**Kick-off: fixed-wing reconnaissance drone**

Our customer equips police, border and mountain-rescue teams. It sells the aircraft with its own ground station and repairs it in its own workshop. The teams need to see over the next ridge by day and night, from places without a runway. We plan on 200 aircraft a year.

**What it must do**
- One person carries it, readies it without tools and launches it by hand.
- It flies for 2 hours on a charge. The customer's chargers serve 14.4 V lithium-ion packs. The drive may take up to 450 W at that voltage.
- Flying mass is 2.5 kg, including the camera.
- The span stays under 1.85 m. Taken apart for the customer's transit case, no piece is longer than 1.2 m.
- It delivers thermal and daylight pictures, all round, from the horizon to straight down.
- It lands in a clearing 30 m across, ringed by 10 m trees, in wind up to 8 m/s. It must fly again after touching the ground at a sink rate of 7 m/s.
- It works from -10 to +45 °C and in drizzle.
- It carries two of the customer's rod antennas, 100 mm long, with 1/4-36 threads.
- The customer's workshop must be able to change the motor, servos and electronic units without cutting the airframe.

**Cost**

Aim for a factory cost of 5,500 euros with camera and radio, and no more than 40,000 euros of tooling. At this volume, neither expensive tools nor days of skilled handwork will pay.

**Means**

We are a small maker of light aircraft and instruments. We and our regular suppliers cover machining, sheet metal, woodwork, composites, plastics forming and moulding, printing in plastic and metal, castings, rubber, finishing and circuit boards. Motors, cells, cameras and radios are bought.

The designer's answer:

## What the clearing demands

A normal approach over 10 m trees at 5° uses 10 / tan 5° = 114 m. The clearing has 30 m, so the aircraft must come down steeply, and the landing sizes most of the structure.

At 7 m/s, stopped in 38 mm, the mean deceleration is 7² / (2 × 0.038 × 9.81) = 66 g. I design for a 100 g peak:

- battery: 0.84 kg × 981 m/s² = 825 N
- camera unit: 0.2 kg × 981 m/s² = 200 N
- tail, behind the rear support: 175 N
- each wing: the equivalent of 150 N at 370 mm span, or 55 N m at the root

## Choices that fix the layout

| Question | Chosen | Alternative, and why it loses |
|---|---|---|
| Landing | Deep stall onto two hollow foam cushions | Parachute: opened at 30 m and sinking at 5 m/s, it drifts 48 m in 8 m/s wind |
| Pitch control | All-moving tailplane, 15° down to 50° up | Elevator of a third of the chord: worth only about 20° of tailplane angle |
| Propeller | 406 mm, folding | Fixed: its tip reaches 203 mm below the shaft, the cushions only 102 mm. Half the diameter gives about 0.63 of the thrust at equal power |
| Wing | Two plug-in panels | One piece: 1.65 m long, against 1.2 m allowed |
| Camera | Hangs in flight, stows for landing | Fixed: even looking level, it hangs 33 mm below the soles, so the cushions would grow by 33 + 38 = 71 mm |
| Skins | Formed ABS | Laminate: lighter, but six mouldings an aircraft means 1,200 hand lay-ups a year |

The cost aim decides the last row, and mass pays for it. The wing skins alone weigh about 0.45 m² × 0.8 mm × 1.04 g/cm³ = 375 g.

## Carrying the wing through the body

Each panel has a 12 × 10 mm carbon tube, doubled inside by a 10 × 8 mm tube out to 160 mm span. At the root, 55,500 N mm × 6 mm / 817 mm⁴ = 408 MPa. Where the doubler ends, 31,500 × 6 / 527 = 359 MPa. Unidirectional carbon bears about 1,000 MPa in compression, but a thin tube can split sooner where the sleeve's mouth pinches it, so a panel must be loaded to 55 N m before release.

The tubes plug into a bent 7075 sleeve. At its sockets it sees 55,500 × 7.94 / 2,065 = 213 MPa, against a yield of about 500 MPa. A 4 mm pin 83 mm behind the spar sets incidence, a sprung catch holds the panel and a plug connects the servo, with floating contacts in its socket.

ABS grows much more than carbon. Only the root rib is therefore bonded to the spar. The next six slide on it or on the 10 mm tube that extends it, and the seventh stands beyond its end.

## Keeping tail trim when the boom grows

The shell grows about 0.04 mm per kelvin between tail servo and pivot. On a 13 mm crank that is 0.18° per kelvin, or 5° over 30 K. I put the servo on a sliding sled and tie it to the tail with a 3 mm carbon strut beneath the carbon pushrod. The sled has about 3 mm of room each way; 30 K needs 1.2 mm.

## Getting the camera out of the way

Pan, tilt and cameras hang on a tray that swings up 85° into a closed well. The servo's crank runs in a slot of the tray and stands at dead centre at both ends. A spring bolt then takes the landing load of 135 N, and the servo backs off so that it carries none. A solenoid draws the bolt.

The well's rim is 49 mm above the soles, which leaves 11 mm after the 38 mm stroke.

## Torque needed and given

| Axis | Needed, N m | Given, N m |
|---|---|---|
| Propeller, full thrust | 24 N × 8.7 m/s / 0.64 / 576 rad/s = 0.57 | 30 A × 0.0199 N m/A = 0.60, less about 0.03 lost in the motor = 0.57 for 15 s |
| Aileron, at 20 m/s | 245 Pa × 0.0206 m² × 12 mm = 0.06 | 0.6 |
| Tailplane at 50°, 16 m/s | 157 Pa × 0.04 m² × 1.1 × 23 mm = 0.16 | 0.35 |
| Rudder, at 20 m/s | 245 Pa × 0.005 m² × 11 mm = 0.013 | 0.16 |
| Stow, mid-swing | 0.115 kg × 9.81 × 59 mm = 0.067 | 0.14 × 12.5/26 = 0.067; peak 0.13 |
| Tilt, centre of mass 5 mm off | 0.05 kg × 9.81 × 5 mm = 0.0025 | 0.02 |
| Pan, banked, 5 mm off | 0.09 kg × 9.81 × 5 mm = 0.004 | 0.03 |

The stow servo has no continuous margin at mid-swing. It works there for under a second, and a longer crank would not help: the ratio of 12.5/26 follows from the 85° swing alone.

The propeller yoke holds blades of 12 g. With their mass centre near 100 mm, each pulls 0.012 × 0.1 × 576² = 398 N at 5,500 rpm. Over four shear planes of 2.45 × 1.9 mm that is 21 MPa, where 6061-T6 shears at about 200 MPa.

A collet that only clamps the motor's shaft can work loose, and the propeller can then cut the launcher. The hub is therefore split, and two M3 cross screws close it. At 1,000 N each they give 2 × 0.15 × 2,000 N × 2.5 mm = 1.5 N m of grip, against 0.60 N m. Their shanks also lie 0.5 mm deep in notches of the shaft, so the hub can't slide off if the grip fails.

## Materials and processes at 200 a year

| Pieces | Material | Process, and what it asks |
|---|---|---|
| 2 body shells, 4 wing skins | ABS, 1.0 and 0.8 mm | Formed, trimmed, painted; each half must leave its mould |
| Frames, trays, hatches, root ribs, nose strips, fin, rudder, tailplane, spinner, camera bodies | PA12 | Powder printed without tools; hollow tail parts need powder openings |
| 14 wing ribs, 2 bay walls | Birch plywood, 1.5 mm | Laser-cut; flat shapes |
| Ailerons; rear spars | Cedar | Routed; sawn |
| Cushions, belly fairing | Expanded polypropylene foam | Moulded; hollows open upwards |
| Grip patches; camera face gasket | EPDM | Moulded; cut from 0.5 mm sheet |
| Joiner sleeve | Aluminium 7075-T6 | Bent, drilled, hard anodised |
| Yoke, tail crank, camera face | Aluminium 6061-T6 | Milled, anodised |
| Control horns, hatch tongues | Aluminium 5052-H32 | Laser-cut, tapped |
| Firewall | Phenolic laminate | Routed and drilled |
| Wing catches; bushes and fin nuts | Acetal | Laser-cut; turned |
| Servo covers; hinge strips | ASA; fabric | Laser-cut |

Spars, struts, servos, motors, cameras, radio and battery are bought.

## Power, air and leads

Twelve 21700 cells, four in series, hold 215 Wh. The power board splits the supply into a switched motor feed and five fused rails. A button on the right flank arms the motor, while the servos stay live.

Air enters through the open spinner, passes motor and controller, and leaves by five 10 mm holes in the boom: 393 mm². Leads cross the wing roots and the fin's foot by keyed plugs. The satellite receiver and compass sit behind the rear hatch, more than 300 mm from the battery.

## Building it and getting back in

The nose, battery bay, avionics bay, joiner and tail are built on the bench and bonded into the left shell. Strips on the frames back the seams and butt end to end, so they also place the frames. The right shell closes the body.

Motor, autopilot, receiver and video processor go in through two hatches and come out the same way, as does the radio, which is fitted on the bench. Aileron and rudder servos lie under taped covers.

## Verdict on each target

| Target | Verdict |
|---|---|
| 2.5 kg | Missed: estimated 2.87 kg, to be weighed; the price of ABS skins. On the wing, skins and ribs must give way to foam panels moulded round the spars; skins, ribs and nose strips weigh about 0.41 kg and 3 l of foam at 30 g/l 0.09 kg, so the printed frames must shed the last 0.05 kg. Whether the panels stay stiff in twist and fit the tooling budget, and the frames still bear the landing, has to be worked out |
| 2 hours | To be tested: 215 Wh / 2 h = 107.5 W; about 17 W goes to electronics, and 90 W for flight leaves no reserve. The lighter aircraft must supply it: if flight takes all 90 W now, at 2.5 kg it takes 90 × (2.5 / 2.87)^1.5 = 73 W, and 215 − 2 × (73 + 17) = 35 Wh remain. A pack at -10 °C can lose about as much, which leaves nothing: it must be kept warm until launch and lagged in its bay, and the test must include a cold one |
| 14.4 V, 450 W | Met: 30 A × 14.4 V = 432 W; a full pack briefly gives 504 W |
| Hand launch by one person | To be tested: thrust 24 N against 28 N weight |
| Span 1.85 m | Met: 1.655 m |
| Pieces 1.2 m | Met: the body is 1.07 m without the tailplane halves |
| No tools | Met: plugs, catches, bands, strap and slide latches |
| All-round view to straight down | Partly missed: pan is endless and tilt runs from 10° up to 90° down, but the propeller's blades cross the picture ahead, and the cushions hide from the thermal camera what lies over about 2° above level dead ahead, and over 3° dead astern. A bank of over 10° takes the horizon out of reach on one side. More tilt wouldn't bring it back abeam, where the low wing's tip is 163 mm above the head and 827 mm out, or 11° up. While searching, the autopilot therefore holds the bank to 10°, which at 16 m/s gives circles of 16² / (9.81 × tan 10°) = 148 m radius; a gust can still roll it further for a moment. Will the customer accept turning aside to see past blades and cushions? |
| Clearing and wind | To be tested |
| 7 m/s touchdown | To be tested; for 100 g only the wing's spar and sleeve are worked out above, and battery tray, camera dampers, lock and boom must follow |
| -10 to +45 °C | To be tested, above all the bonds; tail trim is provided for |
| Drizzle | Missed at the servos, at the power board and the electronics behind it, at the camera head's open holes, and at the gimbal's slip ring, which hangs in the open well: its contacts can't be coated, so a splash-proof one has to be found whose seal's drag suits the pan motor's 0.03 N m. The gimbal's motors beside it are splash-proof, and its driver is coated. Hatches and camera face have gaskets, the lenses are sealed and bonded into the face all round, and silicone has yet to close the ribbon's bore, the screws and the three key ways in the head. The open spinner lets drizzle in to motor and controller, so both are waterproof types, and the power board behind them needs a coating. Autopilot, radio, satellite receiver, video processor, camera regulator and tail servo lie further down the same air stream, and the other servos' arms come out through open slots or into the well. All these are still ordinary types: the electronics must be coated, all but the autopilot's barometer, and the servos must be splash-proof |
| Antennas | Met: two 1/4-36 sockets |
| Workshop changes | Partly met: through the hatches and taped covers; the cameras are bonded into their face plate and change with it. But motor controller, satellite receiver, camera regulator, gimbal driver, slip ring, the camera head's board, lock solenoid and rudder servo are glued in, as are the hinge pins of the tray that blocks the stow servo. These bonds must be made releasable, and a trial removal has to prove them |
| Cost | Not costed; formed body shells and printed frames serve it, but the foam wing's moulds are still to be priced, and the whole checked against 5,500 euros an aircraft and 40,000 euros of tooling |

Another weak spot: the aileron's lip over its hinge strip is 0.9 mm of cedar and delicate until bonded, so its kerf must be sawn last and the strip glued in at once.

The model that follows has none of this yet: foam wing, lighter frames, splash-proof slip ring, splash-proof servos, silicone in the camera head, lagging round the battery, releasable bonds, or coating on the power board and the electronics behind it. All eight must be in before release.

design.py (build123d, millimetres) builds the pieces and their assembly, and ends with product, the parts list, where each made piece names the folder of its shop programs. Its other words: bodies: what moves as one, the first standing still; joins: how the copies of a body hold; joints: a tree, each at 0 in the pose drawn; stops: copies that meet at the end of a range; loops: pins that close a linkage; cables: drawn only; order: each copy with the way it comes from, and how far; show: about six seconds of the product at work; bends: pressed aside as the other moves; yearly: how many are made in a year; spec: the ratings, loads, sizes and flows of such a product; drives: what moves each axis; tools: tool points with their payload; balances: it walks, flies, swims or balances. Part 1 of 5:

FILE: design.py
"""Hand-launched fixed-wing observation drone: folding propeller, plug-in wings, all-moving tailplane, stowing two-axis camera."""
import functools
import math
from bisect import bisect

from build123d import *


# Aircraft frame: x aft from the nose datum, 4 ahead of the spinner's mouth, y toward the right wing, z up from the thrust line.
THRUST_HEIGHT = 135
AIR = Pos(0, 0, THRUST_HEIGHT)
SIDES = (-1, 1)  # left, right
CUT, KEEP = Mode.SUBTRACT, Mode.INTERSECT
PRINT_WALL, LEAD_IN = 0.8, 0.4
SMALL_PILOT, LARGE_PILOT = 1.7, 2.3  # for the 2.2 and 2.9 tapping screws
SMALL_BOSS, LARGE_BOSS = 5.5, 7

# ---- Fuselage. Rows: x, half width, half width at the floor, bottom, widest line, top, fullness above, fullness below
HULL = [(24, 18.5, 18.5, -16, 0, 18.5, 2, 2), (31, 21, 21, -21, 0, 21, 2, 2), (40, 25, 25, -27, 0, 24.5, 2, 2.1), (60, 32, 30, -34, 0, 29, 2.2, 2.8),
        (110, 45, 41, -38, 1, 35.5, 2.4, 4), (160, 56, 48, -42, 3, 40, 2.5, 5), (225, 69, 55, -50, 6, 45, 2.5, 7), (300, 81, 65, -51, 8, 48, 2.6, 8),
        (350, 84.5, 67, -51, 8, 48, 2.7, 8), (420, 85, 67, -51, 6, 48, 2.7, 8), (480, 84.5, 65, -51, 3, 46.5, 2.7, 8), (540, 81, 58, -51, 0, 44, 2.6, 8),
        (630, 63, 46, -49, 2, 38, 2.5, 7), (700, 50, 37, -39, 4, 32.5, 2.5, 5), (775, 38, 29, -28, 6, 28, 2.5, 3.5), (890, 25, 22, -11, 9, 25, 2.5, 2.7),
        (980, 16, 15, -1, 12, 24, 2.5, 2.5), (1015, 12, 12, 3, 13, 23, 2.6, 2.6), (1056, 10, 10, 7, 14, 21, 2.8, 2.8)]
NOSE_X, BOOM_END = 31, 1000
SHELL_WALL = 1
SHELL_DRAFT = 2
SEAM = 0.08  # half the bond line between two shells
BOND = 0.18  # bond line on a shell's free inner face
LINER = SHELL_WALL + BOND  # depth of every frame below the skin
FRAME_WALL = 0.8
KEEL_PLAY = 0.15  # more room on keel and spine, where the formed wall is least even
SEAM_LAP, BUTT = 16, 0.2  # straps on the frames back both seams; they butt end to end from the nose, and so place the frames
STRAP_ENDS = (84, 725)  # on the keel: nose ring to battery tray, avionics tray to tail block
AIR_INLET = (60, -24, 4.5)  # x, z, diameter
AIR_OUTLETS, OUTLET_Z, OUTLET_D = range(800, 865, 16), 4, 10  # in the boom's right flank, on its neutral axis, so that keel and spine stay whole
KEEL_WEB, WEB_LAP = (1.2, 6), 14  # thickness, height: keeps the boom's floor from buckling under the tail, which overhangs the rear cushion
SPINE_HOLE = (685, -5, 3)  # in the left shell, over the seam's strap: x, y, diameter
PUSHROD_NOTCH = (950, 9.8)  # in the right shell's spine, beside the fin: front x, outer y
GRIP, GRIP_T = (391, -45, 78, 17), 1  # grip patch: centre x, lower edge z, half length, height

# Hatches: front x, rear x, half width in front, half width behind, corner radius in front, corner radius behind
FRONT_HATCH = (148, 319, 37, 57, 22, 26)
REAR_HATCH = (368, 591, 65, 62, 26, 40)
HATCH_GAP, LEDGE, FRAME_LAP = 0.4, 3, 5  # ledge and lap
LEDGE_DEPTH, GASKET_T, HATCH_RIB = 2.1, 1.5, 4  # the hatch's rim squeezes the foam by a third
TONGUE_SET, TONGUE_PITCH, TONGUE_DEPTH, TONGUE_T, TONGUE_SCREW_SINK = 13, 32, 4.2, 2.28, 1.3  # tongue
LATCH_SET, LATCH_L, LATCH_W, LATCH_DEPTH, LATCH_TRAVEL, BOLT_L = 26, 26, 10, 5.1, 4, 6
LATCH_SCREW, LATCH_CORD, LATCH_RING, KEEPER_DEPTH = 8, 1.5, 1.2, 3.4  # from the slider's front end; the O-ring's cord, free and squeezed
SPACER, WASHER = (4, 2.4, 2.8), (7, 3.2, 0.5)  # outside, bore, length: latch guides and stow pin; ISO 7089 M3
LATCH_SEAT = -KEEPER_DEPTH - 0.1  # top of the bolt, and the O-ring's seat

# Cushions and fairing, rows as for the fuselage
FRONT_CUSHION = [(44, 6, 6, -42, -39, -33, 2, 2), (50, 16, 16, -53, -41, -27, 2.2, 2), (65, 27, 27, -70, -43, -25, 2.4, 2), (100, 41, 41, -89, -46, -25, 2.6, 2.1),
                 (150, 52, 52, -100, -50, -26, 2.6, 2.1), (200, 57, 57, -102, -56, -32, 2.6, 2.2), (240, 55, 55, -99, -64, -42, 2.4, 2.2),
                 (275, 43, 43, -92, -72, -56, 2.2, 2.2), (295, 24, 24, -85, -76, -66, 2, 2), (301, 6, 6, -80, -77, -74, 2, 2)]
FRONT_HOLLOW = [(55, 11, 11, -46, -22, -12, 2, 3), (68, 19, 18, -66, -22, -12, 2, 3.4), (105, 31, 29, -84.5, -22, -12, 2, 3.9), (150, 40, 38, -94.5, -22, -12, 2, 3.7),
                (200, 46, 44, -96.5, -22, -12, 2, 4.1), (230, 43, 41, -94.5, -22, -12, 2, 4.9), (250, 34, 32, -92, -22, -12, 2, 7), (280, 30, 28, -85, -22, -12, 2, 6),
                (291, 14, 13, -76, -22, -12, 2, 4)]
REAR_CUSHION = [(560, 6, 6, -80, -77, -74, 2, 2), (568, 24, 24, -86, -76, -66, 2, 2), (590, 38, 38, -94, -71, -56, 2.2, 2.2), (635, 47, 47, -100, -60, -38, 2.5, 2.2),
                (690, 43, 43, -97, -50, -28, 2.6, 2.2), (740, 33, 33, -81, -41, -23, 2.6, 2.1), (770, 23, 23, -58, -36, -21, 2.4, 2), (784, 8, 8, -38, -33, -25, 2, 2)]
REAR_HOLLOW = [(572, 14, 13, -77, -20, -10, 2, 4), (585, 25, 23, -87, -20, -10, 2, 6), (610, 26, 24, -93, -20, -10, 2, 7), (636, 36, 34, -94.5, -20, -10, 2, 4.8),
               (690, 32, 30, -91.5, -20, -10, 2, 4.2), (730, 26, 24, -80, -20, -10, 2, 3.8), (756, 20, 19, -64, -20, -10, 2, 3.4), (775, 12, 12, -42, -20, -10, 2, 3)]
FAIRING = [(232, 53, 36, -79, -43, -38, 2, 4), (300, 63, 45, -80, -43, -38, 2, 4.5), (380, 65, 47, -80, -43, -38, 2, 5), (460, 64, 47, -80, -43, -38, 2, 5),
           (560, 55, 39, -80, -43, -38, 2, 4.5), (628, 45, 31, -79, -43, -38, 2, 4)]
FAIRING_TOP, FAIRING_ENDS = -45, (248, 612)
FAIRING_NESTS = [(200, 80, 59), (660, 72, 50)]  # x, half length, half width: no feather edge over the cushions
FAIRING_HOLLOW = [(286, 52, 44, -56, -40, -30, 2, 5), (300, 55, 44, -65, -40, -30, 2, 5), (314, 56, 40, -76, -40, -30, 2, 4.8), (380, 59, 43, -76.4, -40, -30, 2, 5),
                  (460, 59, 44, -76.4, -40, -30, 2, 5.2), (530, 55, 40, -76.4, -40, -30, 2, 5), (548, 52, 37, -75.5, -40, -30, 2, 4.8), (562, 49, 39, -65, -40, -30, 2, 5),
                  (580, 44, 37, -56, -40, -30, 2, 5)]
FLUTE_X, FLUTE_PITCH, FLUTES, FLUTE_R, FLUTE_DEPTH = 315, 40, 4, 32, 2.5
FRONT_RIBS, REAR_RIBS, CUSHION_RIB = (170, 228), (631, 680), (5, 8)  # x of the crush ribs, their thickness at top and foot

# ---- Frames and equipment
FIREWALL_X, FIREWALL_T, FIREWALL_D, NOSE_RING_END = 32.5, 2.5, 35.8, 44
MOTOR_X, MOTOR_D, MOTOR_L, MOTOR_PCD, SHAFT_D, SHAFT_TIP = FIREWALL_X + FIREWALL_T, 35, 44, 25, 5, 19  # 35 mm outrunner: 4 x M3 on a 25 circle
FIREWALL_BORE, MOTOR_SCREW_HOLE, FIREWALL_VENT, VENT_PCD = 8, 3.4, 8.5, 23
MOTOR_FOOT, MOTOR_OUTLET, PHASE_D, PHASE_PITCH = 7, (22.4, 8), 2.5, 2.6  # the leads leave the foot on the left: the outlet's reach and width
GUARD_GAP, GUARD_END, GUARD_CLIPS, CLIP_W, CLIP_THROAT = 1.5, 82, (56, 80), 4, 2.2  # the guard's gap to the bell; x of its end and of its clips
TRAY_T, TRAY_RIM = 1, 6
HOOK_T, HOOK_W, HOOK_LAP, HOOK_PLAY = 1.5, 7, 2.5, 0.3  # hooks for a board's far edge, where no screwdriver reaches
BATTERY_TRAY_X, BATTERY_TRAY_Z = 85, -27  # front end, upper face
BATTERY_X, BATTERY = 239, (146, 66, 45)  # twelve 21700 cells, 4S3P
STRAP_W, STRAP_FRAMES, STRAP_BAR, STRAP_BAR_D = 16, (FRONT_RIBS[1], 250), (40.5, 10), 4.5  # the strap's bars join two frames, beside the battery's top: y, z
BATTERY_FRAMES = (BATTERY_TRAY_X + 2, FRONT_RIBS[0], *STRAP_FRAMES, 304)  # x of the frames that carry the tray down to the keel
ESC_X, ESC, MOTOR_SOCKET_X = 99, (25, 50, 9), 4
BOARD_X, BOARD_Z, BOARD, BOARD_R, BOARD_HOLES, BOARD_HOLE_D = 138, -22, (46, 76, 1.6), 3, (39, 69), 2.7
XT60_X, XT60_Y, XT60_PITCH, XT60_HOLE, LOOM_SOCKET, ARMING_SOCKET = 18, -11, 7.2, 4.5, (3, 31.5), (9, -33.5)  # on the power board
XT60, MR30, MICRO_FIT, XH, GH = (8.2, 15.6, 15), (5.2, 11.5, 9), (21.6, 7.4, 9.9), (7.4, 5.8, 7), (4.2, 7, 4)  # sockets: AMASS, Molex 2 x 6, JST
PLUG_DEPTH, PLUG_GRIP, PLUG_KEY, MMCX = 6, 7, 1, (2.4, 3.6, 5)  # the coaxial plug's nose, body and height
LINE_SOCKET_L, MINI_D, MINI_NOSE, MINI_GRIP = 7, 3.8, (2.4, 4), 5  # in-line connectors; the round one's body, nose and plug
BAY_WALL_T, FRONT_WALL_X, REAR_WALL_X, REAR_WALL_TOP = 1.5, 334, 528, 8
TAB_W, TAB_Y = 12, 22  # tabs of the trays in the bay walls
BILGE_WINDOW, BILGE_WINDOW_Y, BILGE_WINDOW_Z = (44, 9), 30, -39  # in the bay walls, under the trays
LOOM_Y, LOOM_Z, LOOM_D, GROMMET_D, BAY_WINDOW_Y = 67, -11, 5, 8, 60
AVIONICS_Z, AVIONICS_END, AVIONICS_FRAME = -29, 634, (577, 12)  # the frame's x and depth
AUTOPILOT_X, AUTOPILOT_Y, AUTOPILOT, AUTOPILOT_HOLES, STANDOFF = 551, 33, (40, 40, 11), 30.5, 6  # 30.5 mm flight-controller pattern
RADIO_X, RADIO_Y, RADIO, RADIO_HOLES, RADIO_FLANGE = 605, -21, (52, 40, 12), (45, 33), 2
SHELF_X, SHELF_Z, RECEIVER_X, RECEIVER = (632, 676), 14, 651, (28, 28, 9)
AUTOPILOT_PORTS = {"left wing": (-15, -7.5), "processor": (-15, 0), "right wing": (-15, 7.5), "tail servo": (-7, -15), "throttle": (-7, -5),
                   "rudder": (0, -15), "radio": (7, -15), "receiver": (4, -5)}  # sockets in each unit's top, about its middle
RADIO_PORTS, COAX_PORTS, AUTOPILOT_LOOM = {"processor": (-14, -15), "autopilot": (-14, 15)}, [(-6, side * 15) for side in SIDES], (15, 0)
BUTTON, BUTTON_D, BUTTON_L, BUTTON_BOSS = (668, 57, 8.5), 8, 14, 11  # arming button on the right flank: x, y, z of its bezel's seat
BUTTON_SOCKET = (578.5, -47, -15)  # under the rear hatch, its mouth facing aft
ANTENNA_X, ANTENNA_Y, ANTENNA_LEAN, ANTENNA_L, ANTENNA_D, SMA_D, SMA_COLLAR = 771, 28, 28, 100, 14, 6.35, 8  # SMA 1/4-36
LEAD_CLIP = (780, -32.5, 9)  # for the rudder's lead

# ---- Propeller: 16 x 8 inch folding blades, 8 mm roots on 3 mm pins
PROP_ANGLE, PROP_PITCH, PIN_X, PIN_R, ROOT_W, ROOT_R = 52, 203, 20, 22.5, 8, 3.5
BLADE = [(31, 7, -3), (38, 10, -6), (46, 12.5, -10), (63, 14, -13.5), (85, 15, -14.5), (120, 15, -14.5), (150, 14, -11.5), (179, 10.5, -7.5), (192, 6, -6.5), (200, 1, -6.5), (203, -3, -6)]  # radius, leading and trailing edge
BLADE_FOLD = (73, 67)  # where each blade meets the nose
BLADE_RAKE = [(27, 0), (29, 0), (46, -4), (85, 1), (150, 8), (203, 12)]  # radius, set aft
YOKE_W, YOKE_FRONT, YOKE_BACK, YOKE_BORE, YOKE_TIP, YOKE_FILLET = 12, 15, 24, 8, 26.5, 3.5
SLOT_START, SLOT_W, SLOT_R, BLADE_PIN_HOLE, SHOULDER_X = 15, 8.2, 3, 3.1, PIN_X - ROOT_R  # the slots' floor stops the open blades
PROP_HUB = [(5.5, 6), (16.5, YOKE_BORE - 0.05), (30, 17)]  # x and diameter: tip of the M6 stem, shank, end of the collar
HUB_SCREW, HUB_SCREW_X, HUB_SCREW_OFF, HUB_FLAT, HUB_SLIT = (3, 3.2), 27, 3.5, 5, 0.8  # thread and clearance; the screws' and the flats' distance from the axis
PROP_WASHER = (12, 6.4, 1.6)  # ISO 7089 M6
SPINNER, SPINNER_WALL, SPINNER_DRAIN = [(4, 12.5), (17, 17.7), (30, 21)], 1, (25, 4)  # x, radius; the drain's x and diameter
VANES, VANE_X, SPINNER_HUB = 6, 8, 14.2  # the open mouth rams air through the motor
SPINNER_SCREW_R, SPINNER_SCREW_X, SPINNER_THREAD = 9.3, 11, 5.5

# ---- Wing. Frame: x aft from the root's leading edge, y along the span, z up from the chord. Rows: span, leading edge, trailing edge
WING_ROOT, DIHEDRAL, INCIDENCE, ROOT_CHORD, EDGE_SWEEP = (315, 86.5, 9.5), 3.8, 3, 218, 3.3
WING = [*[(s, front, ROOT_CHORD - s * math.tan(math.radians(EDGE_SWEEP))) for s, front in ((-20, 0), (180, 4), (365, 8), (535, 18), (615, 29))],
        (660, 42, 178), (700, 58, 173), (725, 77, 168), (737, 100, 164), (742, 132, 160)]
UPPER_FOIL = [(0, 0), (0.004, 0.007), (0.015, 0.0155), (0.04, 0.028), (0.08, 0.041), (0.15, 0.056), (0.24, 0.067), (0.34, 0.07), (0.46, 0.066), (0.6, 0.054), (0.74, 0.037), (0.87, 0.0185), (1, 0)]
LOWER_FOIL = [(0, 0), (0.004, 0.005), (0.015, 0.0095), (0.04, 0.0145), (0.08, 0.0185), (0.15, 0.022), (0.24, 0.023), (0.34, 0.022), (0.46, 0.019), (0.6, 0.014), (0.74, 0.009), (0.87, 0.0045), (1, 0)]
SKIN_WALL, WING_EDGE = 0.8, 0.7
SPAR_X, SPAR_Z, SPAR_D, SPAR_BORE, SPAR_SPAN = 67, 3.9, 12, 10, (-78, 400)
INNER_TUBE, DOUBLER_END, TIP_SPAR = (9.95, 8), 160, (360, 570)  # bonded into the spar's root and end: outside, bore; spans
SLEEVE_D, SLEEVE_WALL, SLEEVE_BORE, SLEEVE_DEPTH, SLEEVE_BEND, SLEEVE_HALF = 15.875, 2.1, 12.1, 72, 250, 80
RIB_SPANS, RIB_T, RIB_PLAY = (90, 175, 275, 370, 465, 560, 650), 1.5, 0.2  # the ribs slide on the spar as the skins grow and shrink
RIB_HOLES, RIB_CAP = (22, 36, 50), 2.5  # x of the lightening holes, and what they leave above and below
NOSE_STRIPS, NOSE_LAP = (7, 345, 684), 7  # spans where the two strips behind the leading edge's seam start and end
ROOT_Z, WING_PLUG_X, WING_PLUG_D, WING_PIN_X, WING_PIN_D, ROOT_FACE, PLUG_FACE = 3.6, 108, 8, 150, 4, -10, -4.5
CATCH_X, CATCH_T, CATCH_SCREWS, CATCH_BUTTON, CATCH_ARM, BARB = 82, 3, (38, 46), 17, (1.5, 5), 1.2  # arm, screws and barb
ROOT_GAP, ROOT_WALL = 0.3, 1  # the root rib's face stands off the fuselage
PLUG_BACK, PLUG_END = -14, 8  # spans of the shoulders that the socket's and the plug's flanges stop on
WING_PLUG_BOSS, WING_PIN_BOSS, PIN_SLOT, PLUG_FLOAT = WING_PLUG_D + 3, WING_PIN_D + 4, 1, 0.3  # both bosses stand in the shell's holes
ROOT_HOLES = [(SPAR_X, SPAR_Z, 12.5), (CATCH_X, ROOT_Z, 8), (WING_PLUG_X, ROOT_Z, WING_PLUG_BOSS + 0.4), (WING_PIN_X, ROOT_Z, WING_PIN_BOSS + 0.4)]  # in the shell: x, z, diameter
AILERON_START, AILERON_L, AILERON_CHORD, AILERON_THROW = 38, 572, 36, 20
UPPER_SLOPE, LOWER_SLOPE = 0.138, 0.031  # of the wedge ahead of the trailing edge
HINGE_GAP, END_GAP, STRIP_W, STRIP_T, REAR_SPAR = 0.4, 1, 12, 0.3, (-5, -1)  # strip and rear spar
STRIP_TILT, STRIP_KERF, AILERON_RELIEF = math.degrees(math.atan(UPPER_SLOPE)), 0.4, 3  # the strip lies along the upper face, in a saw kerf
HINGE_Z = WING_EDGE + AILERON_CHORD * UPPER_SLOPE - SKIN_WALL - BOND - STRIP_T / 2
LINK_SPAN, HORN_EYE, HORN_R, HORN_T, HORN_TAB = 196, (8, -25), 3, 2.28, (9, 21)  # hinge frame: y along the hinge from the aileron's inner end
WING_SERVO_X, WING_SERVO_RISE = -48, 6.6
COVER, COVER_T, COVER_R, COVER_SLOT = (50, 64), 0.8, 3, (22, 10)
SERVO_SOCKET = (-22, 27, -0.9)  # its mouth in the servo's bay: x, inboard, z

# Thin wing servo, 30 x 30 x 10. Frame: y along the output, the arm's middle at y = 0
SERVO_X, SERVO_Y, SERVO_T, LUG_X, LUG_Y, LUG_T = (-22.5, 7.5), (-33, -3), 10, (-25.5, 10.5), -11, 2
ARM_L, ARM_T, EYE_D, EYE_W, BALL_D, BALL_W, END_L, END_BORE = 14, 2, 5.5, 3, 4, 3.4, 14, 6
LINK_Y, HORN_SHIFT = (ARM_T + BALL_W) / 2, (ARM_T - HORN_T) / 2  # a horn's face lies level with its servo arm's
HORN_SPAN = LINK_SPAN + HORN_SHIFT

# ---- Tail. Rows as for the wing; the tailplane's about its pivot, the fin's by height
TAIL_PIVOT, TAIL_TRIM, TAIL_RANGE = (1050, 0, 14), 2.5, (-15, 50)
TAILPLANE = [(0, -33, 80), (30, -33, 79), (90, -33, 72), (150, -29, 60), (178, -23, 53), (198, -12, 47), (212, 4, 41), (220, 22, 36)]
FIN = [(18, 888, 1041), (50, 897, 1041), (88, 907, 1040), (121, 917, 1038), (153, 928, 1035), (186, 941, 1031), (205, 951, 1028), (218, 961, 1025), (228, 973, 1021), (233, 985, 1016), (235, 997, 1010)]
TAIL_FOIL = [(0, 0), (0.004, 0.007), (0.015, 0.0135), (0.04, 0.021), (0.08, 0.028), (0.15, 0.035), (0.24, 0.0385), (0.34, 0.0385), (0.46, 0.035), (0.6, 0.028), (0.74, 0.0195), (0.87, 0.0103), (1, 0)]
TAIL_EDGE, TAIL_ROOM, FIN_ROOM = 0.5, 214, (19, 231)
TAIL_SHAFT_D, TAIL_SHAFT_L, TAIL_PIN_X, TAIL_PIN_D, TAIL_PIN_L = 5, 140, 24, 3, 50
CHEEK_Y, CHEEK_R, BUSH_D, BUSH_L, BUSH_FLANGE, BUSH_PRESS, BUSH_PLAY = 10, 7.5, 7, 7, (9, 1.8), 0.08, 0.1  # pressing in takes half of the play
SOCKET_PLAY = 0.03  # of shaft and pin in the tailplane's halves, reamed
TAIL_ROOT_RAKE = 2  # degrees; ahead of the bush the tailplane's root follows the boom's taper and swings clear of it
CRANK_T, CRANK_L, CRANK_LEAN, CRANK_HUB, CRANK_TIP = 4, 13, 28, 5.5, 3
PUSHROD_Y, GUIDES, GUIDE_SLOT = 7, (740, 880), (4.8, 8.6)  # the rod passes right of the fin's posts, through two guides
CRANK_BOSS, CRANK_THREAD = PUSHROD_Y - (BALL_W + CRANK_T) / 2, 4.5
PEG = (27, 8)  # x, y of the pegs for the rubber bands
FIN_FOOT = 1  # its wall on the boom
FIN_STUDS, FIN_NUT = (919, 969), [(4.5, 0), (4.5, 2.5), (2.8, 5), (2.5, 9)]  # x; the nut's radius and height
FIN_PLUG_X, FIN_PLUG_D, FIN_PLUG_Z, FIN_POST_D, FIN_STUD_HOLE = 944, 5, 25.5, 7, 4
TAIL_SPINE = FIN_STUDS[0] - 6  # where the tail block's upper strap starts
TAIL_SERVO = (562, PUSHROD_Y - LINK_Y, -21)
TAIL_ARM_LEAN, PUSHROD_D, PUSHROD_STUD = 24, 4, 25
# The shells grow 0.04 mm a kelvin between servo and pivot, and carbon doesn't. So the servo rides on a sled, which a carbon strut
# under the pushrod keeps at its distance from the pivot, and the tailplane's trim holds from -15 to 55 C.
STRUT_ENDS, STRUT_D, STRUT_SEAT, STRUT_PLAY = [(570, -20), (1044, 13)], 3, 14, 0.4  # x, z; bonded length at each end; play in the guides
SLED_X, SLED_Y, SLED_T, SLED_RIB = (533, 576), (-15, 10.5), 1.2, 4  # it has 3 mm of room each way
RAIL_T, RAIL_LAP, RAIL_PLAY = 1, 1.5, 0.2

# Rudder, hinged near its left face. Frame as for the right aileron: x aft, y up the hinge, z to the left
RUDDER_FOOT, RUDDER_LEAN, RUDDER_L, RUDDER_THROW = (1005, -1.8, 57), 0.4, 153, 25
RUDDER_STRIP, RUDDER_LINK_SPAN, RUDDER_SERVO, RUDDER_TAB, RUDDER_EYE_X, RUDDER_HOLLOW = (8, 120), 21, (-55, -1.7), (5.5, 13.5), 3, (5.2, 20)
RUDDER_SOCKET_Z, PIGTAIL_ROOM = 49.5, 9  # the socket's mouth, and the room under the servo
MICRO_X, MICRO_Y, MICRO_T, MICRO_LUG_X, MICRO_ARM_L = (-17.5, 6), (-20, -3), 8, (-20.5, 9), 12  # micro servo, 23.5 x 17 x 8

# ---- Camera unit. Head and fork are built about the crossing of pan and tilt
GIMBAL = (440, 0, -113)
STOW_HINGE, STOW_ANGLE, HINGE_BOSS = (410, 0, -40), 85, 9
STOW_CRANK, STOW_BEARING, STOW_GAP = 26, 15, 0.6  # the servo's arm, the servo's direction from the hinge, the arm's gap to the tray
HOUSING_X, HOUSING_Y, HOUSING_Z, BAY_GAP, ROOF_GROMMET = (397, 519), 37, (-52, 11), 1.5, (410, -16)
BAY_GASKET, BAY_OPENING = (2.1, -48.5, -45), BAY_GAP + FRAME_WALL + 0.2  # foam between housing and coaming: free thickness, z; the keel's opening
LOCK, LOCK_CASE, LOCK_BOLT, LOCK_STROKE, LOCK_LIP = (439.9, 0, 10), (10, 20), (4, 6.8), 5, (50.5, 10, 7)  # solenoid's face, case, bolt; the tray's lip: reach, width, height
LOCK_ANGLE, SLOT_RELIEF = 82.5, [(15, 0), (18, 1.2), (22, 1.2), (26, 0)]  # where the tray lies on the bolt; radius and depth of the slot's relief
BUFFER, BUFFER_Y, BUFFER_Z, BUFFER_SQUEEZE = (8, 3), 22, -48, 0.4  # the lowered tray presses on two rubber feet, which take up its play
DAMPER_X, DAMPER_Y, DAMPER_Z, DAMPER_H, EAR_T = (428, 500), 45, -40, 6, 1.6
DAMPER_SLEEVE, EAR_W, DAMPER_KNEE = (4, 3, DAMPER_H), 11, (90, -15)  # the knee's outer corner: y, z
PROCESSOR_X, PROCESSOR_FOOT, PROCESSOR, PROCESSOR_HOLES = 480, HOUSING_Z[1] + 4, (56, 44, 9), (49, 37)
PROCESSOR_PORTS = {"lock": (-14, 16), "stow": (-6, 16), "autopilot": (14, 16), "gimbal": (-14, -16), "cameras": (-6, -16), "radio": (14, -16)}
REGULATOR_AT, REGULATOR, REGULATOR_PORTS = (418, 19), (26, 13, 5), {"processor": (8, 0), "stow": (0, 0), "cameras": (-8, 0)}  # on the housing's roof
WINDOW_X, WINDOW_Y = (408, 517), 35.5  # in the fairing
TRAY_ARM_Y, PAN_TRAY_T, PAN_LEAD_Y, TRAY_HINGE_HOLE = (27, 30), 3, -12, 3.2
PILOT_PLAY, BEDDING, DRIVE_SLEEVE = 0.2, 0.3, (5.5, 3.9, 2.5)  # round each motor; round the 683 bearing; silicone on the slip ring's rotor
PAN_D, PAN_H, PAN_PCD, TILT_D, TILT_H, TILT_PCD, SLIP_RING_D = 28, 15, 20, 22, 9, 12, 6.5
DRIVER, DRIVER_Y, HEAD_BOARD, TILT_LEAD_Z, TILT_BEARING = (26, 12, 3), -20.5, (20, 20, 3), 13, (7, 3)  # gimbal driver, board in the head, ribbon, 683 bearing
FORK_TOP, FORK_UNDER, FORK_R, FORK_RIGHT, FORK_PLATE, TILT_PIN_HOLE = 36, 26, 12.5, (18.6, 22.5), 2.5, 3.05
HEAD_FACE, HEAD_BACK, HEAD_Y, HEAD_Z, HEAD_R, FACE_T, HEAD_WALL = -20, 16, 18, (-10, 19), 5, 2.5, 1.2
HEAD_HEEL = (3, -22)  # x, z from which the lens lobes slope up to the back, at 45 degrees
THERMAL = (0, 4, 17, 22)  # y, z, bore, bezel diameter
DAYLIGHT = [(8.5, -14, 12, 16), (-8.5, -14, 10, 14)]
FACE_SCREWS, FACE_SCREW_HOLE, FACE_FILLET, BEZEL_H = [(y, z) for y in (-14.3, 14.3) for z in (14.5, -2)], 1.8, 1.7, 1.5
FACE_GASKET, FACE_POST = 0.5, 5.4  # the gasket's thickness; the screws' posts in the head
THERMAL_CORE, CORE_SCREW, LENS_SCREW = 21, (-13.5, -HEAD_Y, 9.5), (-2, -15.2, DAYLIGHT[1][1])  # flush screws in the head's left side


# ---------------------------------------------------------------- curves and bodies
def tan(angle):
    return math.tan(math.radians(angle))


def polar(radius, angle):
    return radius * math.cos(math.radians(angle)), radius * math.sin(math.radians(angle))


def corners(length, width):
    return [(i * length / 2, j * width / 2) for i in SIDES for j in SIDES]


def circle_of(count, diameter, start=45):
    return [polar(diameter / 2, start + k * 360 / count) for k in range(count)]


def slab(x, y, z):
    """A block between two values on each axis."""
    (x0, x1), (y0, y1), (z0, z1) = sorted(x), sorted(y), sorted(z)
    return Solid.make_box(x1 - x0, y1 - y0, z1 - z0, Plane((x0, y0, z0)))


def span(size, centre=0):
    return centre - size / 2, centre + size / 2


def rod(start, end, diameter):
    way = Vector(end) - Vector(start)
    return Solid.make_cylinder(diameter / 2, way.length, Plane(start, z_dir=way))


def bore(mouth, end, diameter):
    """A hole with a lead-in chamfer."""
    way = Plane(mouth, z_dir=Vector(end) - Vector(mouth))
    return rod(mouth, end, diameter) + Solid.make_cone(diameter / 2 + LEAD_IN + 0.1, diameter / 2 - 0.1, LEAD_IN + 0.2, way.offset(-0.1))


def keyed_rod(start, end, diameter, play=0):
    """A plug's round body, or its seat, with a flat that faces aft."""
    way = Vector(end) - Vector(start)
    return rod(start, end, diameter + play) - Plane(start, x_dir=(1, 0, 0), z_dir=way).location * slab((0.42 * diameter + play / 2, diameter), span(2 * diameter), (-1, way.length + 1))


def side_plane(y):
    """Sketch plane seen from the left: its x is x, its y is z, and it extrudes toward -y."""
    return Plane.XZ.offset(-y)


def blend(rows, x):
    """The row at x, on curves that pass through the given rows and never overshoot them."""
    k = min(max(bisect([r[0] for r in rows], x) - 1, 0), len(rows) - 2)

    def rate(i):
        return [(v - u) / (rows[i + 1][0] - rows[i][0]) for u, v in zip(rows[i], rows[i + 1])]

    def slope(i):
        if i in (0, len(rows) - 1):
            return rate(max(i - 1, 0))
        return [2 * p * q / (p + q) if p * q > 0 else 0 for p, q in zip(rate(i - 1), rate(i))]

    h = rows[k + 1][0] - rows[k][0]
    t = (x - rows[k][0]) / h
    return [(1 + 2 * t) * (1 - t) ** 2 * a + t * (1 - t) ** 2 * h * p + t * t * (3 - 2 * t) * b + t * t * (t - 1) * h * q
            for a, b, p, q in zip(rows[k], rows[k + 1], slope(k), slope(k + 1))]


def skin_point(rows, x, angle, draft, depth=0):
    """A point of the right half of a section, from -90 (keel) to 90 (spine), at a depth below the skin."""
    if depth:
        p = skin_point(rows, x, angle, draft)
        along = skin_point(rows, x, min(angle + 0.1, 90), draft) - skin_point(rows, x, max(angle - 0.1, -90), draft)
        out = Vector(0, along.Z, -along.Y).normalized()
        q = p - out * depth * math.hypot(1, (skin_point(rows, x + 1, angle, draft) - p).dot(out))
        return Vector(x, 0, q.Z) if abs(angle) == 90 else q
    _, wide, floor, bottom, mid, top, above, below = blend(rows, x)
    power, high = (above, top - mid) if angle >= 0 else (below, bottom - mid)
    c, s = (abs(v) for v in polar(1, angle))
    u, v = (w / (c ** power + s ** power) ** (1 / power) for w in (c, s))
    y = u * (wide if angle >= 0 else wide - (wide - floor) * v ** 1.5)
    return Vector(x, y, mid + v * (high - math.copysign(y * tan(draft), high)))


def stations(start, end, count):
    """Places along a body, closer together toward its ends."""
    return [start + (end - start) * (1 - math.cos(math.pi * (0.06 + 0.88 * k / count)) / math.cos(0.06 * math.pi)) / 2 for k in range(count + 1)]


def body(rows, depth=0, draft=0, count=20):
    """A smooth solid along x through the rows."""
    wires = []
    for x in stations(rows[0][0], rows[-1][0], count):
        right = [skin_point(rows, x, 7.5 * k - 90, draft, depth) for k in range(25)]
        ends = [Vector(0, 1, tan(draft)) * right[1].Y, Vector(0, -1, tan(draft)) * right[-2].Y]
        wires.append(Wire([Edge.make_spline([Vector(x, side * p.Y, p.Z) for p in right], [Vector(0, side * t.Y, t.Z) for t in ends], parameters=list(range(25)), scale=False) for side in SIDES]))
    return Solid.make_loft(wires)


@functools.cache
def hull(depth=0):
    return body(HULL, depth, SHELL_DRAFT, 40)


def hull_outline(x, depth=0):
    """(y, z) up the right half of the fuselage."""
    return [(p.Y, p.Z) for p in (skin_point(HULL, x, 3 * k - 90, SHELL_DRAFT, depth) for k in range(61))]


def hull_top(x, y=0):
    return blend(hull_outline(x)[:30:-1], abs(y))[1]


def hull_bottom(x):
    return blend(HULL, x)[3]


def hull_side(x, z, depth=0):
    return blend([(b, a) for a, b in hull_outline(x, depth)], z)[1]


def lining(region, outer=LINER, inner=LINER + FRAME_WALL):
    """The layer of the fuselage between two depths, inside a region."""
    return (hull(outer) & region) - hull(inner)


def keel(start, end):
    """Where a strap backs the lower seam."""
    return slab((start, end - BUTT), span(SEAM_LAP), (-60, 6))


def keel_strap(start, end):
    return lining(keel(start, end), LINER + KEEL_PLAY, LINER + KEEL_PLAY + FRAME_WALL)


def keel_web(start, end, side, lap=0):
    """Stands on the keel's strap, to one side of the seam; its lap reaches over the next strap, and is bonded to that one's web."""
    thick, high = KEEL_WEB

    def over_strap(x, rise):
        return x, hull_bottom(x) + LINER + FRAME_WALL + rise

    with BuildPart() as web:
        with BuildSketch(side_plane(side * (thick / 2 + 0.05))):
            tongue = [over_strap(end - BUTT, 0.3), over_strap(end + lap, 0.3)] if lap else []
            Polygon((start, -60), (end - BUTT, -60), *tongue, over_strap(end + lap, high), over_strap(start, high), align=None)
        extrude(amount=thick / 2, both=True)
        add(hull(LINER + FRAME_WALL / 2), mode=KEEP)
    return web.part


def spine(start, end):
    return slab((start, end - BUTT), span(SEAM_LAP), (16, 60))


def foil(rows, s, table, edge, depth=0, reach=1):
    """(x, height) along one face of an aerofoil from its nose, at a depth below the skin, over a share of the chord."""
    _, front, back = blend(rows, s)
    chord, roots = back - front, [(math.sqrt(u), v) for u, v in table]
    sweep = min(math.hypot(1, (blend(rows, s + 0.1)[1] - front) / 0.1), 7)

    def outer(x):
        u = max(x - front, 0) / chord
        return blend(roots, math.sqrt(u))[1] * chord + edge * u

    def inner(x):
        return min(outer(x - dx * sweep) - dz for dx, dz in (polar(depth, angle) for angle in range(0, 91, 6)))

    nose, tail = front + 1.3 * depth * sweep, front + reach * chord - depth
    return [(x, max(inner(x), 0.1 * outer(x)) if u else 0) for u, x in ((u, nose + u * (tail - nose)) for u, _ in table)]


def foil_edge(points, s, up):
    return Edge.make_spline([Vector(x, s, up * z) for x, z in points], parameters=[math.sqrt(u) for u, _ in UPPER_FOIL])


def tip_stations(start, end, count=24):
    return [start + (end - start) * math.sin(1.52 * k / count) / math.sin(1.52) for k in range(count + 1)]


def aerofoil(rows, spans, upper, lower, edge, depth=0, reach=1):
    """A solid along y through aerofoil sections."""
    wires = []
    for s in spans:
        top, bottom = (foil_edge(foil(rows, s, table, edge, depth, reach), s, up) for table, up in ((upper, 1), (lower, -1)))
        wires.append(Wire([top, Edge.make_line(top @ 1, bottom @ 1), bottom]))
    return Solid.make_loft(wires)


@functools.cache
def wing_half(up, depth=0):
    """The wing above (1) or below (-1) its chord, with a short skirt past it."""
    wires = []
    for s in tip_stations(WING[0][0] - depth, WING[-1][0] - depth):
        face = foil_edge(foil(WING, s, UPPER_FOIL if up > 0 else LOWER_FOIL, WING_EDGE, depth), s, up)
        nose, tail, skirt = face @ 0, face @ 1, -up * (0.4 + depth)
        wires.append(Wire([face, *Wire.make_polygon([tail, (tail.X, s, skirt), (nose.X, s, skirt), nose], close=False).edges()]))
    return Solid.make_loft(wires)


def wing_height(x, s, table, depth=0):
    return blend(foil(WING, s, table, WING_EDGE, depth), x)[1]


# ---------------------------------------------------------------- frames of the sub-assemblies, in the aircraft frame
def wing_frame(side):
    return Pos(WING_ROOT[0], side * WING_ROOT[1], WING_ROOT[2]) * Rot(side * DIHEDRAL, 0, 0) * Rot(0, INCIDENCE, 0)


def hinge_x(s):
    return ROOT_CHORD - s * tan(EDGE_SWEEP) - AILERON_CHORD


def hinge_on_wing(side):
    return Pos(hinge_x(AILERON_START), side * AILERON_START, HINGE_Z) * Rot(0, 0, side * EDGE_SWEEP)


def hinge_frame(side):
    return wing_frame(side) * hinge_on_wing(side)


def strip_frame(side):
    """On the hinge, its xy plane along the aileron's upper face."""
    return hinge_frame(side) * Rot(0, STRIP_TILT, 0)


def wedge_top(x):
    """Upper face of the wing near the aileron, in the hinge frame."""
    return WING_EDGE + (AILERON_CHORD - x) * UPPER_SLOPE - HINGE_Z


def wedge_bottom(x):
    return -WING_EDGE - (AILERON_CHORD - x) * LOWER_SLOPE - HINGE_Z


WING_SERVO = (WING_SERVO_X, wedge_bottom(WING_SERVO_X) + WING_SERVO_RISE)  # x, z in the hinge frame
COVER_X = sum(SERVO_X) / 2


def servo_bay(side):
    """At the aileron servo's axis, level with the wing's lower face."""
    return hinge_frame(side) * Pos(WING_SERVO[0], side * (LINK_SPAN + LUG_Y), WING_SERVO[1]) * Rot(0, -math.degrees(LOWER_SLOPE), 0)


def deck(x):
    """On the fuselage's spine, sloping with it."""
    return Pos(x, 0, hull_top(x)) * Rot(0, -math.degrees(math.atan((hull_top(x + 10) - hull_top(x - 10)) / 20)), 0)


def tongue_frame(hatch):
    return deck(hatch[0] + TONGUE_SET)


def latch_frame(hatch):
    """At the slider's front end, bolt shot."""
    return deck(hatch[1] - LATCH_SET / 2) * Pos(-LATCH_SET / 2, 0, 0)


def antenna_frame(side):
    return Pos(ANTENNA_X, side * ANTENNA_Y, hull_top(ANTENNA_X, ANTENNA_Y)) * Rot(-side * ANTENNA_LEAN, 0, 0)


def link_frame(start, end, y):
    """x runs from one (x, z) to the other."""
    return Pos(start[0], y, start[1]) * Rot(0, -math.degrees(math.atan2(end[1] - start[1], end[0] - start[0])), 0)


PROP = Rot(-PROP_ANGLE, 0, 0)
BLADE_FRAMES = [PROP * Rot(turn, 0, 0) * Pos(PIN_X, 0, PIN_R) for turn in (0, 180)]
TAIL = Pos(TAIL_PIVOT) * Rot(0, -TAIL_TRIM, 0)
CRANK_EYE = polar(CRANK_L, CRANK_LEAN - 90)
TAIL_LINK = [(x + d[0], z + d[1]) for (x, _, z), d in ((TAIL_SERVO, polar(ARM_L, 90 - TAIL_ARM_LEAN)), (TAIL_PIVOT, polar(CRANK_L, 90 - CRANK_LEAN + TAIL_TRIM)))]
PUSHROD, PUSHROD_L = link_frame(*TAIL_LINK, PUSHROD_Y), math.dist(*TAIL_LINK)
PUSHROD_TUBE = (END_L + 3, PUSHROD_L - END_L - 3)
STRUT, STRUT_L = link_frame(*STRUT_ENDS, PUSHROD_Y), round(math.dist(*STRUT_ENDS))
AILERON_LINK = [(WING_SERVO[0], WING_SERVO[1] - ARM_L), HORN_EYE]
AILERON_LINK_L = math.dist(*AILERON_LINK)
RUDDER = Pos(RUDDER_FOOT) * Rot(90 - RUDDER_LEAN, 0, 0)
RUDDER_BAY = RUDDER * Pos(RUDDER_SERVO[0], RUDDER_LINK_SPAN, RUDDER_SERVO[1])
RUDDER_EYES = [(x, RUDDER_SERVO[1] - MICRO_ARM_L) for x in (RUDDER_SERVO[0], RUDDER_EYE_X)]
RUDDER_LINK, RUDDER_LINK_L = RUDDER * link_frame(*RUDDER_EYES, RUDDER_LINK_SPAN + LINK_Y), math.dist(*RUDDER_EYES)


def from_stow_hinge(radius, angle):
    dx, dz = polar(radius, angle)
    return STOW_HINGE[0] + dx, STOW_HINGE[2] + dz


# The stow servo's pin runs in a radial slot of the tray. At both ends of the swing its arm stands square to the slot, so nothing turns the servo back.
# The swing lifts the tray's lip 2 mm past the lock's bolt, which is out whenever its coil is off. The servo then backs off until the lip lies on the bolt,
# and 4 degrees more, where its pin stands free in the slot's relief: the bolt alone takes the landing. If the head's inertial sensor shows that
# the tray has followed those 4 degrees, the bolt has not dropped, and the processor lifts the tray again.
STOW_CENTRES, STOW_REACH = STOW_CRANK / polar(1, STOW_ANGLE / 2)[1], STOW_CRANK / tan(STOW_ANGLE / 2)
STOW_SLOT, STOW_SWING = STOW_BEARING - STOW_ANGLE / 2, 180 - STOW_ANGLE
LOCK_SLOT = LOCK_ANGLE - STOW_ANGLE / 2  # the locked slot's angle past the servo's axis
STOW_PARK = STOW_SWING / 2 + math.degrees(math.asin(polar(STOW_CENTRES, LOCK_SLOT)[1] / STOW_CRANK)) - LOCK_SLOT  # the servo's angle as the lip meets the bolt
STOW_AXIS, STOW_PIN, STOW_FACE = from_stow_hinge(STOW_CENTRES, STOW_BEARING), from_stow_hinge(STOW_REACH, STOW_SLOT), TRAY_ARM_Y[1] + STOW_GAP
STOW_SERVO = Pos(STOW_AXIS[0], STOW_FACE + ARM_T / 2, STOW_AXIS[1]) * Rot(0, 0, 180)
PAN_TRAY_Z = GIMBAL[2] + FORK_TOP + PAN_H  # underside
CHEEK_FACE = -HEAD_Y - TILT_H  # where the tilt motor meets the fork


def mirrored(part):
    with BuildPart() as other:
        add(mirror(part, Plane.XZ, mode=Mode.PRIVATE))
    return other.part


# ---------------------------------------------------------------- fuselage
def hatch_outline(hatch, grow=0):
    front, rear, front_half, rear_half, front_r, rear_r = hatch
    with BuildSketch(mode=Mode.PRIVATE) as outline:
        Polygon((front, -front_half), (rear, -rear_half), (rear, rear_half), (front, front_half), align=None)
        fillet(outline.vertices().group_by(Axis.X)[0], front_r)
        fillet(outline.vertices().group_by(Axis.X)[-1], rear_r)
        if grow:
            offset(amount=grow)
    return outline.face()


def hatch_prism(hatch, grow=0):
    return Solid.extrude(hatch_outline(hatch, grow).moved(Pos(0, 0, 15)), (0, 0, 50))


def bay_outline(grow):
    """The camera housing's plan."""
    with BuildSketch(mode=Mode.PRIVATE) as outline:
        with Locations((sum(HOUSING_X) / 2, 0)):
            RectangleRounded(HOUSING_X[1] - HOUSING_X[0] + 2 * grow, 2 * (HOUSING_Y + grow), 4 + grow)
    return outline.face()


def bay_prism(grow, bottom=-60, top=-30):
    return Solid.extrude(bay_outline(grow).moved(Pos(0, 0, bottom)), (0, 0, top - bottom))


def bay_ring(inner, outer, bottom, top):
    return bay_prism(outer, bottom, top) - bay_prism(inner, bottom - 1, top + 1)


def pushrod_notch():
    front, outer = PUSHROD_NOTCH
    return rounded(BOOM_END + 6 - front, 2 * outer, 3).moved(Pos((front + BOOM_END + 6) / 2, 0, 0))


@functools.cache
def fuselage_half():
    with BuildPart() as shell:
        add(lining(slab((NOSE_X, BOOM_END), (SEAM, 100), (-70, 70)), 0, SHELL_WALL))
        add([hatch_prism(FRONT_HATCH), hatch_prism(REAR_HATCH), bay_prism(BAY_OPENING)], mode=CUT)
        add([rod((x, 0, 12), (x, 0, 40), FIN_STUD_HOLE) for x in FIN_STUDS] + [rod((x, 0, -20), (x, 0, 6), FIN_POST_D + 0.6) for x in FIN_STUDS], mode=CUT)
        add(rod((FIN_PLUG_X, 0, 12), (FIN_PLUG_X, 0, 40), FIN_PLUG_D + 0.6), mode=CUT)
        add([wing_frame(1) * rod((x, -12, z), (x, 6, z), d) for x, z, d in ROOT_HOLES], mode=CUT)
        add(antenna_frame(1) * rod((0, 0, -5), (0, 0, 5), SMA_COLLAR + 0.5), mode=CUT)
        add(Pos(AIR_INLET[0], hull_side(*AIR_INLET[:2]), AIR_INLET[1]) * rod((0, -4, 3), (0, 4, -3), AIR_INLET[2]), mode=CUT)
    return shell.part


def make_right_shell():
    x, y, z = BUTTON
    with BuildPart() as shell:
        add(fuselage_half())
        add([rod((x, y - 8, z), (x, y + 2, z), BUTTON_BOSS + 0.4), Solid.extrude(pushrod_notch().moved(Pos(0, 0, 16)), (0, 0, 15))], mode=CUT)
        add([rod((outlet, 15, OUTLET_Z), (outlet, 45, OUTLET_Z), OUTLET_D) for outlet in AIR_OUTLETS], mode=CUT)
    return shell.part


def make_left_shell():
    x, y, diameter = SPINE_HOLE
    with BuildPart() as shell:
        add(mirrored(fuselage_half()))
        add(disc(diameter, 20, 50, x, y), mode=CUT)
    return shell.part


def hatch_cover(hatch):
    with BuildPart() as cover:
        add(lining(hatch_prism(hatch, -HATCH_GAP), 0, PRINT_WALL))
        add(lining(hatch_prism(hatch, -HATCH_GAP - 0.2) - hatch_prism(hatch, -LEDGE), PRINT_WALL / 2, LINER - 0.05))  # rim that lies on the gasket
        sides = (hatch_prism(hatch, -LEDGE - 0.8) - hatch_prism(hatch, -LEDGE - 0.8 - PRINT_WALL)) & slab((hatch[0] + hatch[4], hatch[1] - hatch[5]), span(200), (0, 70))
        add(lining(sides, PRINT_WALL / 2, HATCH_RIB + PRINT_WALL))  # ribs that keep the rim down between tongue and bolt
        pads = [tongue_frame(hatch) * rod((0, y, -TONGUE_DEPTH), (0, y, 0), 8) for y in span(TONGUE_PITCH)]
        pocket = latch_frame(hatch) * slab((-BOLT_L - 2, LATCH_L - BOLT_L + 1.6), span(LATCH_W + 3), (-LATCH_DEPTH - 1.2, 0))
        add([hull(PRINT_WALL / 2) & pad for pad in (*pads, pocket)])
        with Locations(latch_frame(hatch)):
            add(rod((LATCH_SCREW, 0, -LATCH_DEPTH - 7), (LATCH_SCREW, 0, -LATCH_DEPTH), SMALL_BOSS))
            add(slab((-BOLT_L - 0.6, LATCH_L - BOLT_L + 0.2), span(LATCH_W + 0.6), (-LATCH_DEPTH, 2)), mode=CUT)
            add(slab((0, LATCH_L), span(LATCH_W + 0.6), (-LATCH_DEPTH, -KEEPER_DEPTH + 0.3)), mode=CUT)
            add(rod((LATCH_SCREW, 0, -LATCH_DEPTH - 8), (LATCH_SCREW, 0, 0), SMALL_PILOT), mode=CUT)
        with Locations(*[tongue_frame(hatch) * Pos(0, y, -TONGUE_SCREW_SINK) for y in span(TONGUE_PITCH)]):
            CounterSinkHole(1.2, 2.25, depth=6, counter_sink_angle=90)
            Cylinder(2.25, 3, align=(Align.CENTER, Align.CENTER, Align.MIN), mode=CUT)
    return cover.part

def hatch_frame(hatch, *straps):
    """Bonded under the opening: a sunk ledge for the gasket, with flat lands for tongue and bolt."""
    opening, under = hatch_prism(hatch), LEDGE_DEPTH + FRAME_WALL
    with BuildPart() as frame:
        add(lining(solid_of([hatch_prism(hatch, FRAME_LAP), *straps], [hatch_prism(hatch, FRAME_WALL / 2)])))
        add(lining(hatch_prism(hatch, FRAME_WALL) - opening, LINER + FRAME_WALL / 3, under - FRAME_WALL / 3))
        add(lining(hatch_prism(hatch, FRAME_WALL / 2) - hatch_prism(hatch, -LEDGE), LEDGE_DEPTH, under))
        lands = [tongue_frame(hatch) * slab((-TONGUE_SET - 3, -TONGUE_SET + LEDGE - 0.4), span(24), (-TONGUE_DEPTH + 0.2, 0)),
                 latch_frame(hatch) * slab((LATCH_SET - LEDGE + 0.4, LATCH_SET + 3), span(LATCH_W + 6), (-KEEPER_DEPTH, 0))]
        add([hull(LEDGE_DEPTH + FRAME_WALL / 3) & land for land in lands])
        add([(hull(LINER + FRAME_WALL / 2) & land) - hatch_prism(hatch, FRAME_WALL / 4) for land in lands])
    return frame.part


def hatch_gasket(hatch):
    return lining(hatch_prism(hatch, -0.2) - hatch_prism(hatch, -LEDGE + 0.1), LEDGE_DEPTH - GASKET_T, LEDGE_DEPTH)


def make_front_hatch():
    return hatch_cover(FRONT_HATCH)


def make_rear_hatch():
    return hatch_cover(REAR_HATCH)


def make_front_hatch_frame():
    return hatch_frame(FRONT_HATCH, spine(FRONT_HATCH[1], REAR_HATCH[0] - FRAME_LAP))


def make_rear_hatch_frame():
    return hatch_frame(REAR_HATCH)


def make_hatch_tongue():
    with BuildPart() as tongue:
        with BuildSketch() as plan:
            Rectangle(7, TONGUE_PITCH + 7)
            with Locations((-TONGUE_SET / 2, 0)):
                Rectangle(TONGUE_SET, 14)
            fillet(plan.vertices(), 2)
            with Locations(*[(0, y) for y in span(TONGUE_PITCH)]):
                Circle(1, mode=CUT)
        extrude(amount=TONGUE_T)
    return tongue.part


def make_hatch_latch():
    """Slide bolt with a thumb pad; an O-ring, squeezed under its guide screw, keeps it where it is set."""
    with BuildPart() as latch:
        with BuildSketch(side_plane(LATCH_W / 2)):
            pad = LATCH_L - BOLT_L
            Polygon((0, -LATCH_DEPTH), (LATCH_L, -LATCH_DEPTH), (LATCH_L, LATCH_SEAT - 0.6), (LATCH_L - 1.2, LATCH_SEAT), (pad, LATCH_SEAT), (pad, 1),
                    (pad - 1, 2), (pad - 3, 1), (3, 1), (1, 2), (0, 1), align=None)
        extrude(amount=LATCH_W)
        for width, floor in ((SPACER[0] + 0.3, -LATCH_DEPTH), (WASHER[0] + 0.6, LATCH_SEAT)):
            with BuildSketch(Plane.XY.offset(floor)):
                with Locations((LATCH_SCREW + LATCH_TRAVEL / 2, 0)):
                    SlotCenterToCenter(LATCH_TRAVEL - 0.3, width)
            extrude(amount=8, mode=CUT)
    return latch.part


def grip_lump(side):
    """The patch's outline, from its outer face inward."""
    x, z, half, high = GRIP
    with BuildPart() as lump:
        with BuildSketch(side_plane(side * 65)):
            with Locations((x, z)):
                Ellipse(half, high)
                Rectangle(3 * half, 2 * high, align=(Align.CENTER, Align.MIN), mode=KEEP)
        extrude(amount=30, both=True)
        add(hull(-0.05 - GRIP_T), mode=KEEP)
    return lump.part


def grip_bevel(side):
    """Squares the patch's lower edge to the fuselage's side."""
    x, z, half, _ = GRIP
    y = round(hull_side(x, z)) + 3
    with BuildPart() as bevel:
        with BuildSketch(Plane.YZ.offset(x)):
            Polygon(*[(side * u, v) for u, v in ((y, z), (y - 6, z + 8), (y - 40, z + 8), (y - 40, z - 8), (y + 6, z - 8))][::side], align=None)
        extrude(amount=2 * half, both=True)
    return bevel.part


@functools.cache
def make_right_grip_patch():
    with BuildPart() as patch:
        add(grip_lump(1))
        add(grip_bevel(1), mode=CUT)
        add(hull(-0.05), mode=CUT)
    return patch.part


def make_left_grip_patch():
    return mirrored(make_right_grip_patch())


@functools.cache
def cushion_body(front):
    return body(FRONT_CUSHION if front else REAR_CUSHION)


def cushion_hollows(front):
    """What the mould's core forms: the seat for the fuselage, and the hollow. Its cross ribs crush at an even force from the first touch."""
    top, foot = CUSHION_RIB
    with BuildPart() as hollow:
        add(body(FRONT_HOLLOW if front else REAR_HOLLOW, count=20))
        with BuildSketch(side_plane(0)):
            with Locations(*[(x, -70) for x in (FRONT_RIBS if front else REAR_RIBS)]):
                Polygon((-foot / 2, -30), (foot / 2, -30), (top / 2, 35), (-top / 2, 35), align=None)
        extrude(amount=60, both=True, mode=CUT)
    return [hull(-0.05), hollow.part]


def cushion(front):
    with BuildPart() as pad:
        add(cushion_body(front))
        for hollow in cushion_hollows(front):
            add(hollow, mode=CUT)
    return pad.part


def make_front_cushion():
    return cushion(True)


def make_rear_cushion():
    return cushion(False)


@functools.cache
def fairing_outside():
    """The fairing as one lump, with its finger flutes, nested between the cushions."""
    with BuildPart() as lump:
        add(body(FAIRING, count=12))
        add(slab(FAIRING_ENDS, span(200), (-100, FAIRING_TOP)), mode=KEEP)
        for x in (FLUTE_X + k * FLUTE_PITCH for k in range(FLUTES)):
            high, low = (skin_point(FAIRING, x, angle, 0) for angle in (-10, -36))
            way = (low - high).normalized()
            centre = (high + low) / 2 + Vector(0, -way.Z, way.Y) * (FLUTE_R - FLUTE_DEPTH + 1)
            flute = rod(centre - way * 35, centre + way * 35, 2 * FLUTE_R)
            add([flute, flute.mirror(Plane.XZ)], mode=CUT)
        add([cushion_body(True), cushion_body(False)], mode=CUT)
        with BuildSketch():
            for x, half_length, half_width in FAIRING_NESTS:
                with Locations((x, 0)):
                    Ellipse(half_length, half_width)
        extrude(amount=-90, mode=CUT)
    return lump.part


def fairing_hollows():
    """What the mould's core forms: the hollow, and the camera's window through its floor."""
    with BuildPart() as core:
        add(body(FAIRING_HOLLOW, count=16))
        with BuildSketch(Plane.XY.offset(-85)):
            with Locations((sum(WINDOW_X) / 2, 0)):
                RectangleRounded(WINDOW_X[1] - WINDOW_X[0], 2 * WINDOW_Y, 6)
        extrude(amount=35, taper=-2)
    return core.part


def make_belly_fairing():
    with BuildPart() as fairing:
        add(fairing_outside())
        add(hull(-0.05), mode=CUT)
        add(fairing_hollows(), mode=CUT)
    return fairing.part


# ---------------------------------------------------------------- frames inside the fuselage
def make_nose_ring():
    """Flush with the shells' front edge."""
    with BuildPart() as ring:
        add(hull(LINER) & solid_of([slab((NOSE_X, NOSE_RING_END), span(80), span(80)), spine(MOTOR_X, FRONT_HATCH[0] - FRAME_LAP), keel(MOTOR_X, STRAP_ENDS[0])]))
        add(hull(LINER + FRAME_WALL) & slab((MOTOR_X, FRONT_HATCH[0]), span(80), span(80)), mode=CUT)
        add([rod((FIREWALL_X, 0, 0), (MOTOR_X + 1, 0, 0), FIREWALL_D + 0.2), rod((NOSE_X - 1, 0, 0), (MOTOR_X, 0, 0), FIREWALL_D - 3.8)], mode=CUT)
    return ring.part


GUARD_FLOOR = MOTOR_D / 2 + GUARD_GAP  # from the motor's axis
PHASE_Y = -GUARD_FLOOR - PRINT_WALL - PHASE_D / 2


def make_lead_guard():
    """A collar on the motor's foot, and a channel that carries the three leads past the bell. They are pressed into its clips before the motor goes in."""
    front, back, channel, rim = MOTOR_X + 1, MOTOR_X + MOTOR_FOOT, MOTOR_OUTLET[1] + 0.3, PHASE_Y - PHASE_D / 2 - 0.2 - PRINT_WALL
    with BuildPart() as guard:
        with BuildSketch():
            Polygon((front, -MOTOR_D / 2), (front + 10, rim), (GUARD_END, rim), (GUARD_END, -GUARD_FLOOR), (back, -GUARD_FLOOR), (back, -MOTOR_D / 3), (front, -MOTOR_D / 3), align=None)
        extrude(amount=channel / 2 + PRINT_WALL, both=True)
        add(rod((front, 0, 0), (back, 0, 0), MOTOR_D + PILOT_PLAY + 2 * PRINT_WALL))
        add([rod((front, 0, 0), (back, 0, 0), MOTOR_D + PILOT_PLAY), slab((front, back + 0.2), (rim, 0), span(channel)),
             slab((back, GUARD_END), (rim, -GUARD_FLOOR - PRINT_WALL), span(channel))], mode=CUT)
        add([slab(span(CLIP_W, x), (rim, rim + PRINT_WALL), (side * CLIP_THROAT / 2, side * channel / 2)) for x in GUARD_CLIPS for side in SIDES])
    return guard.part
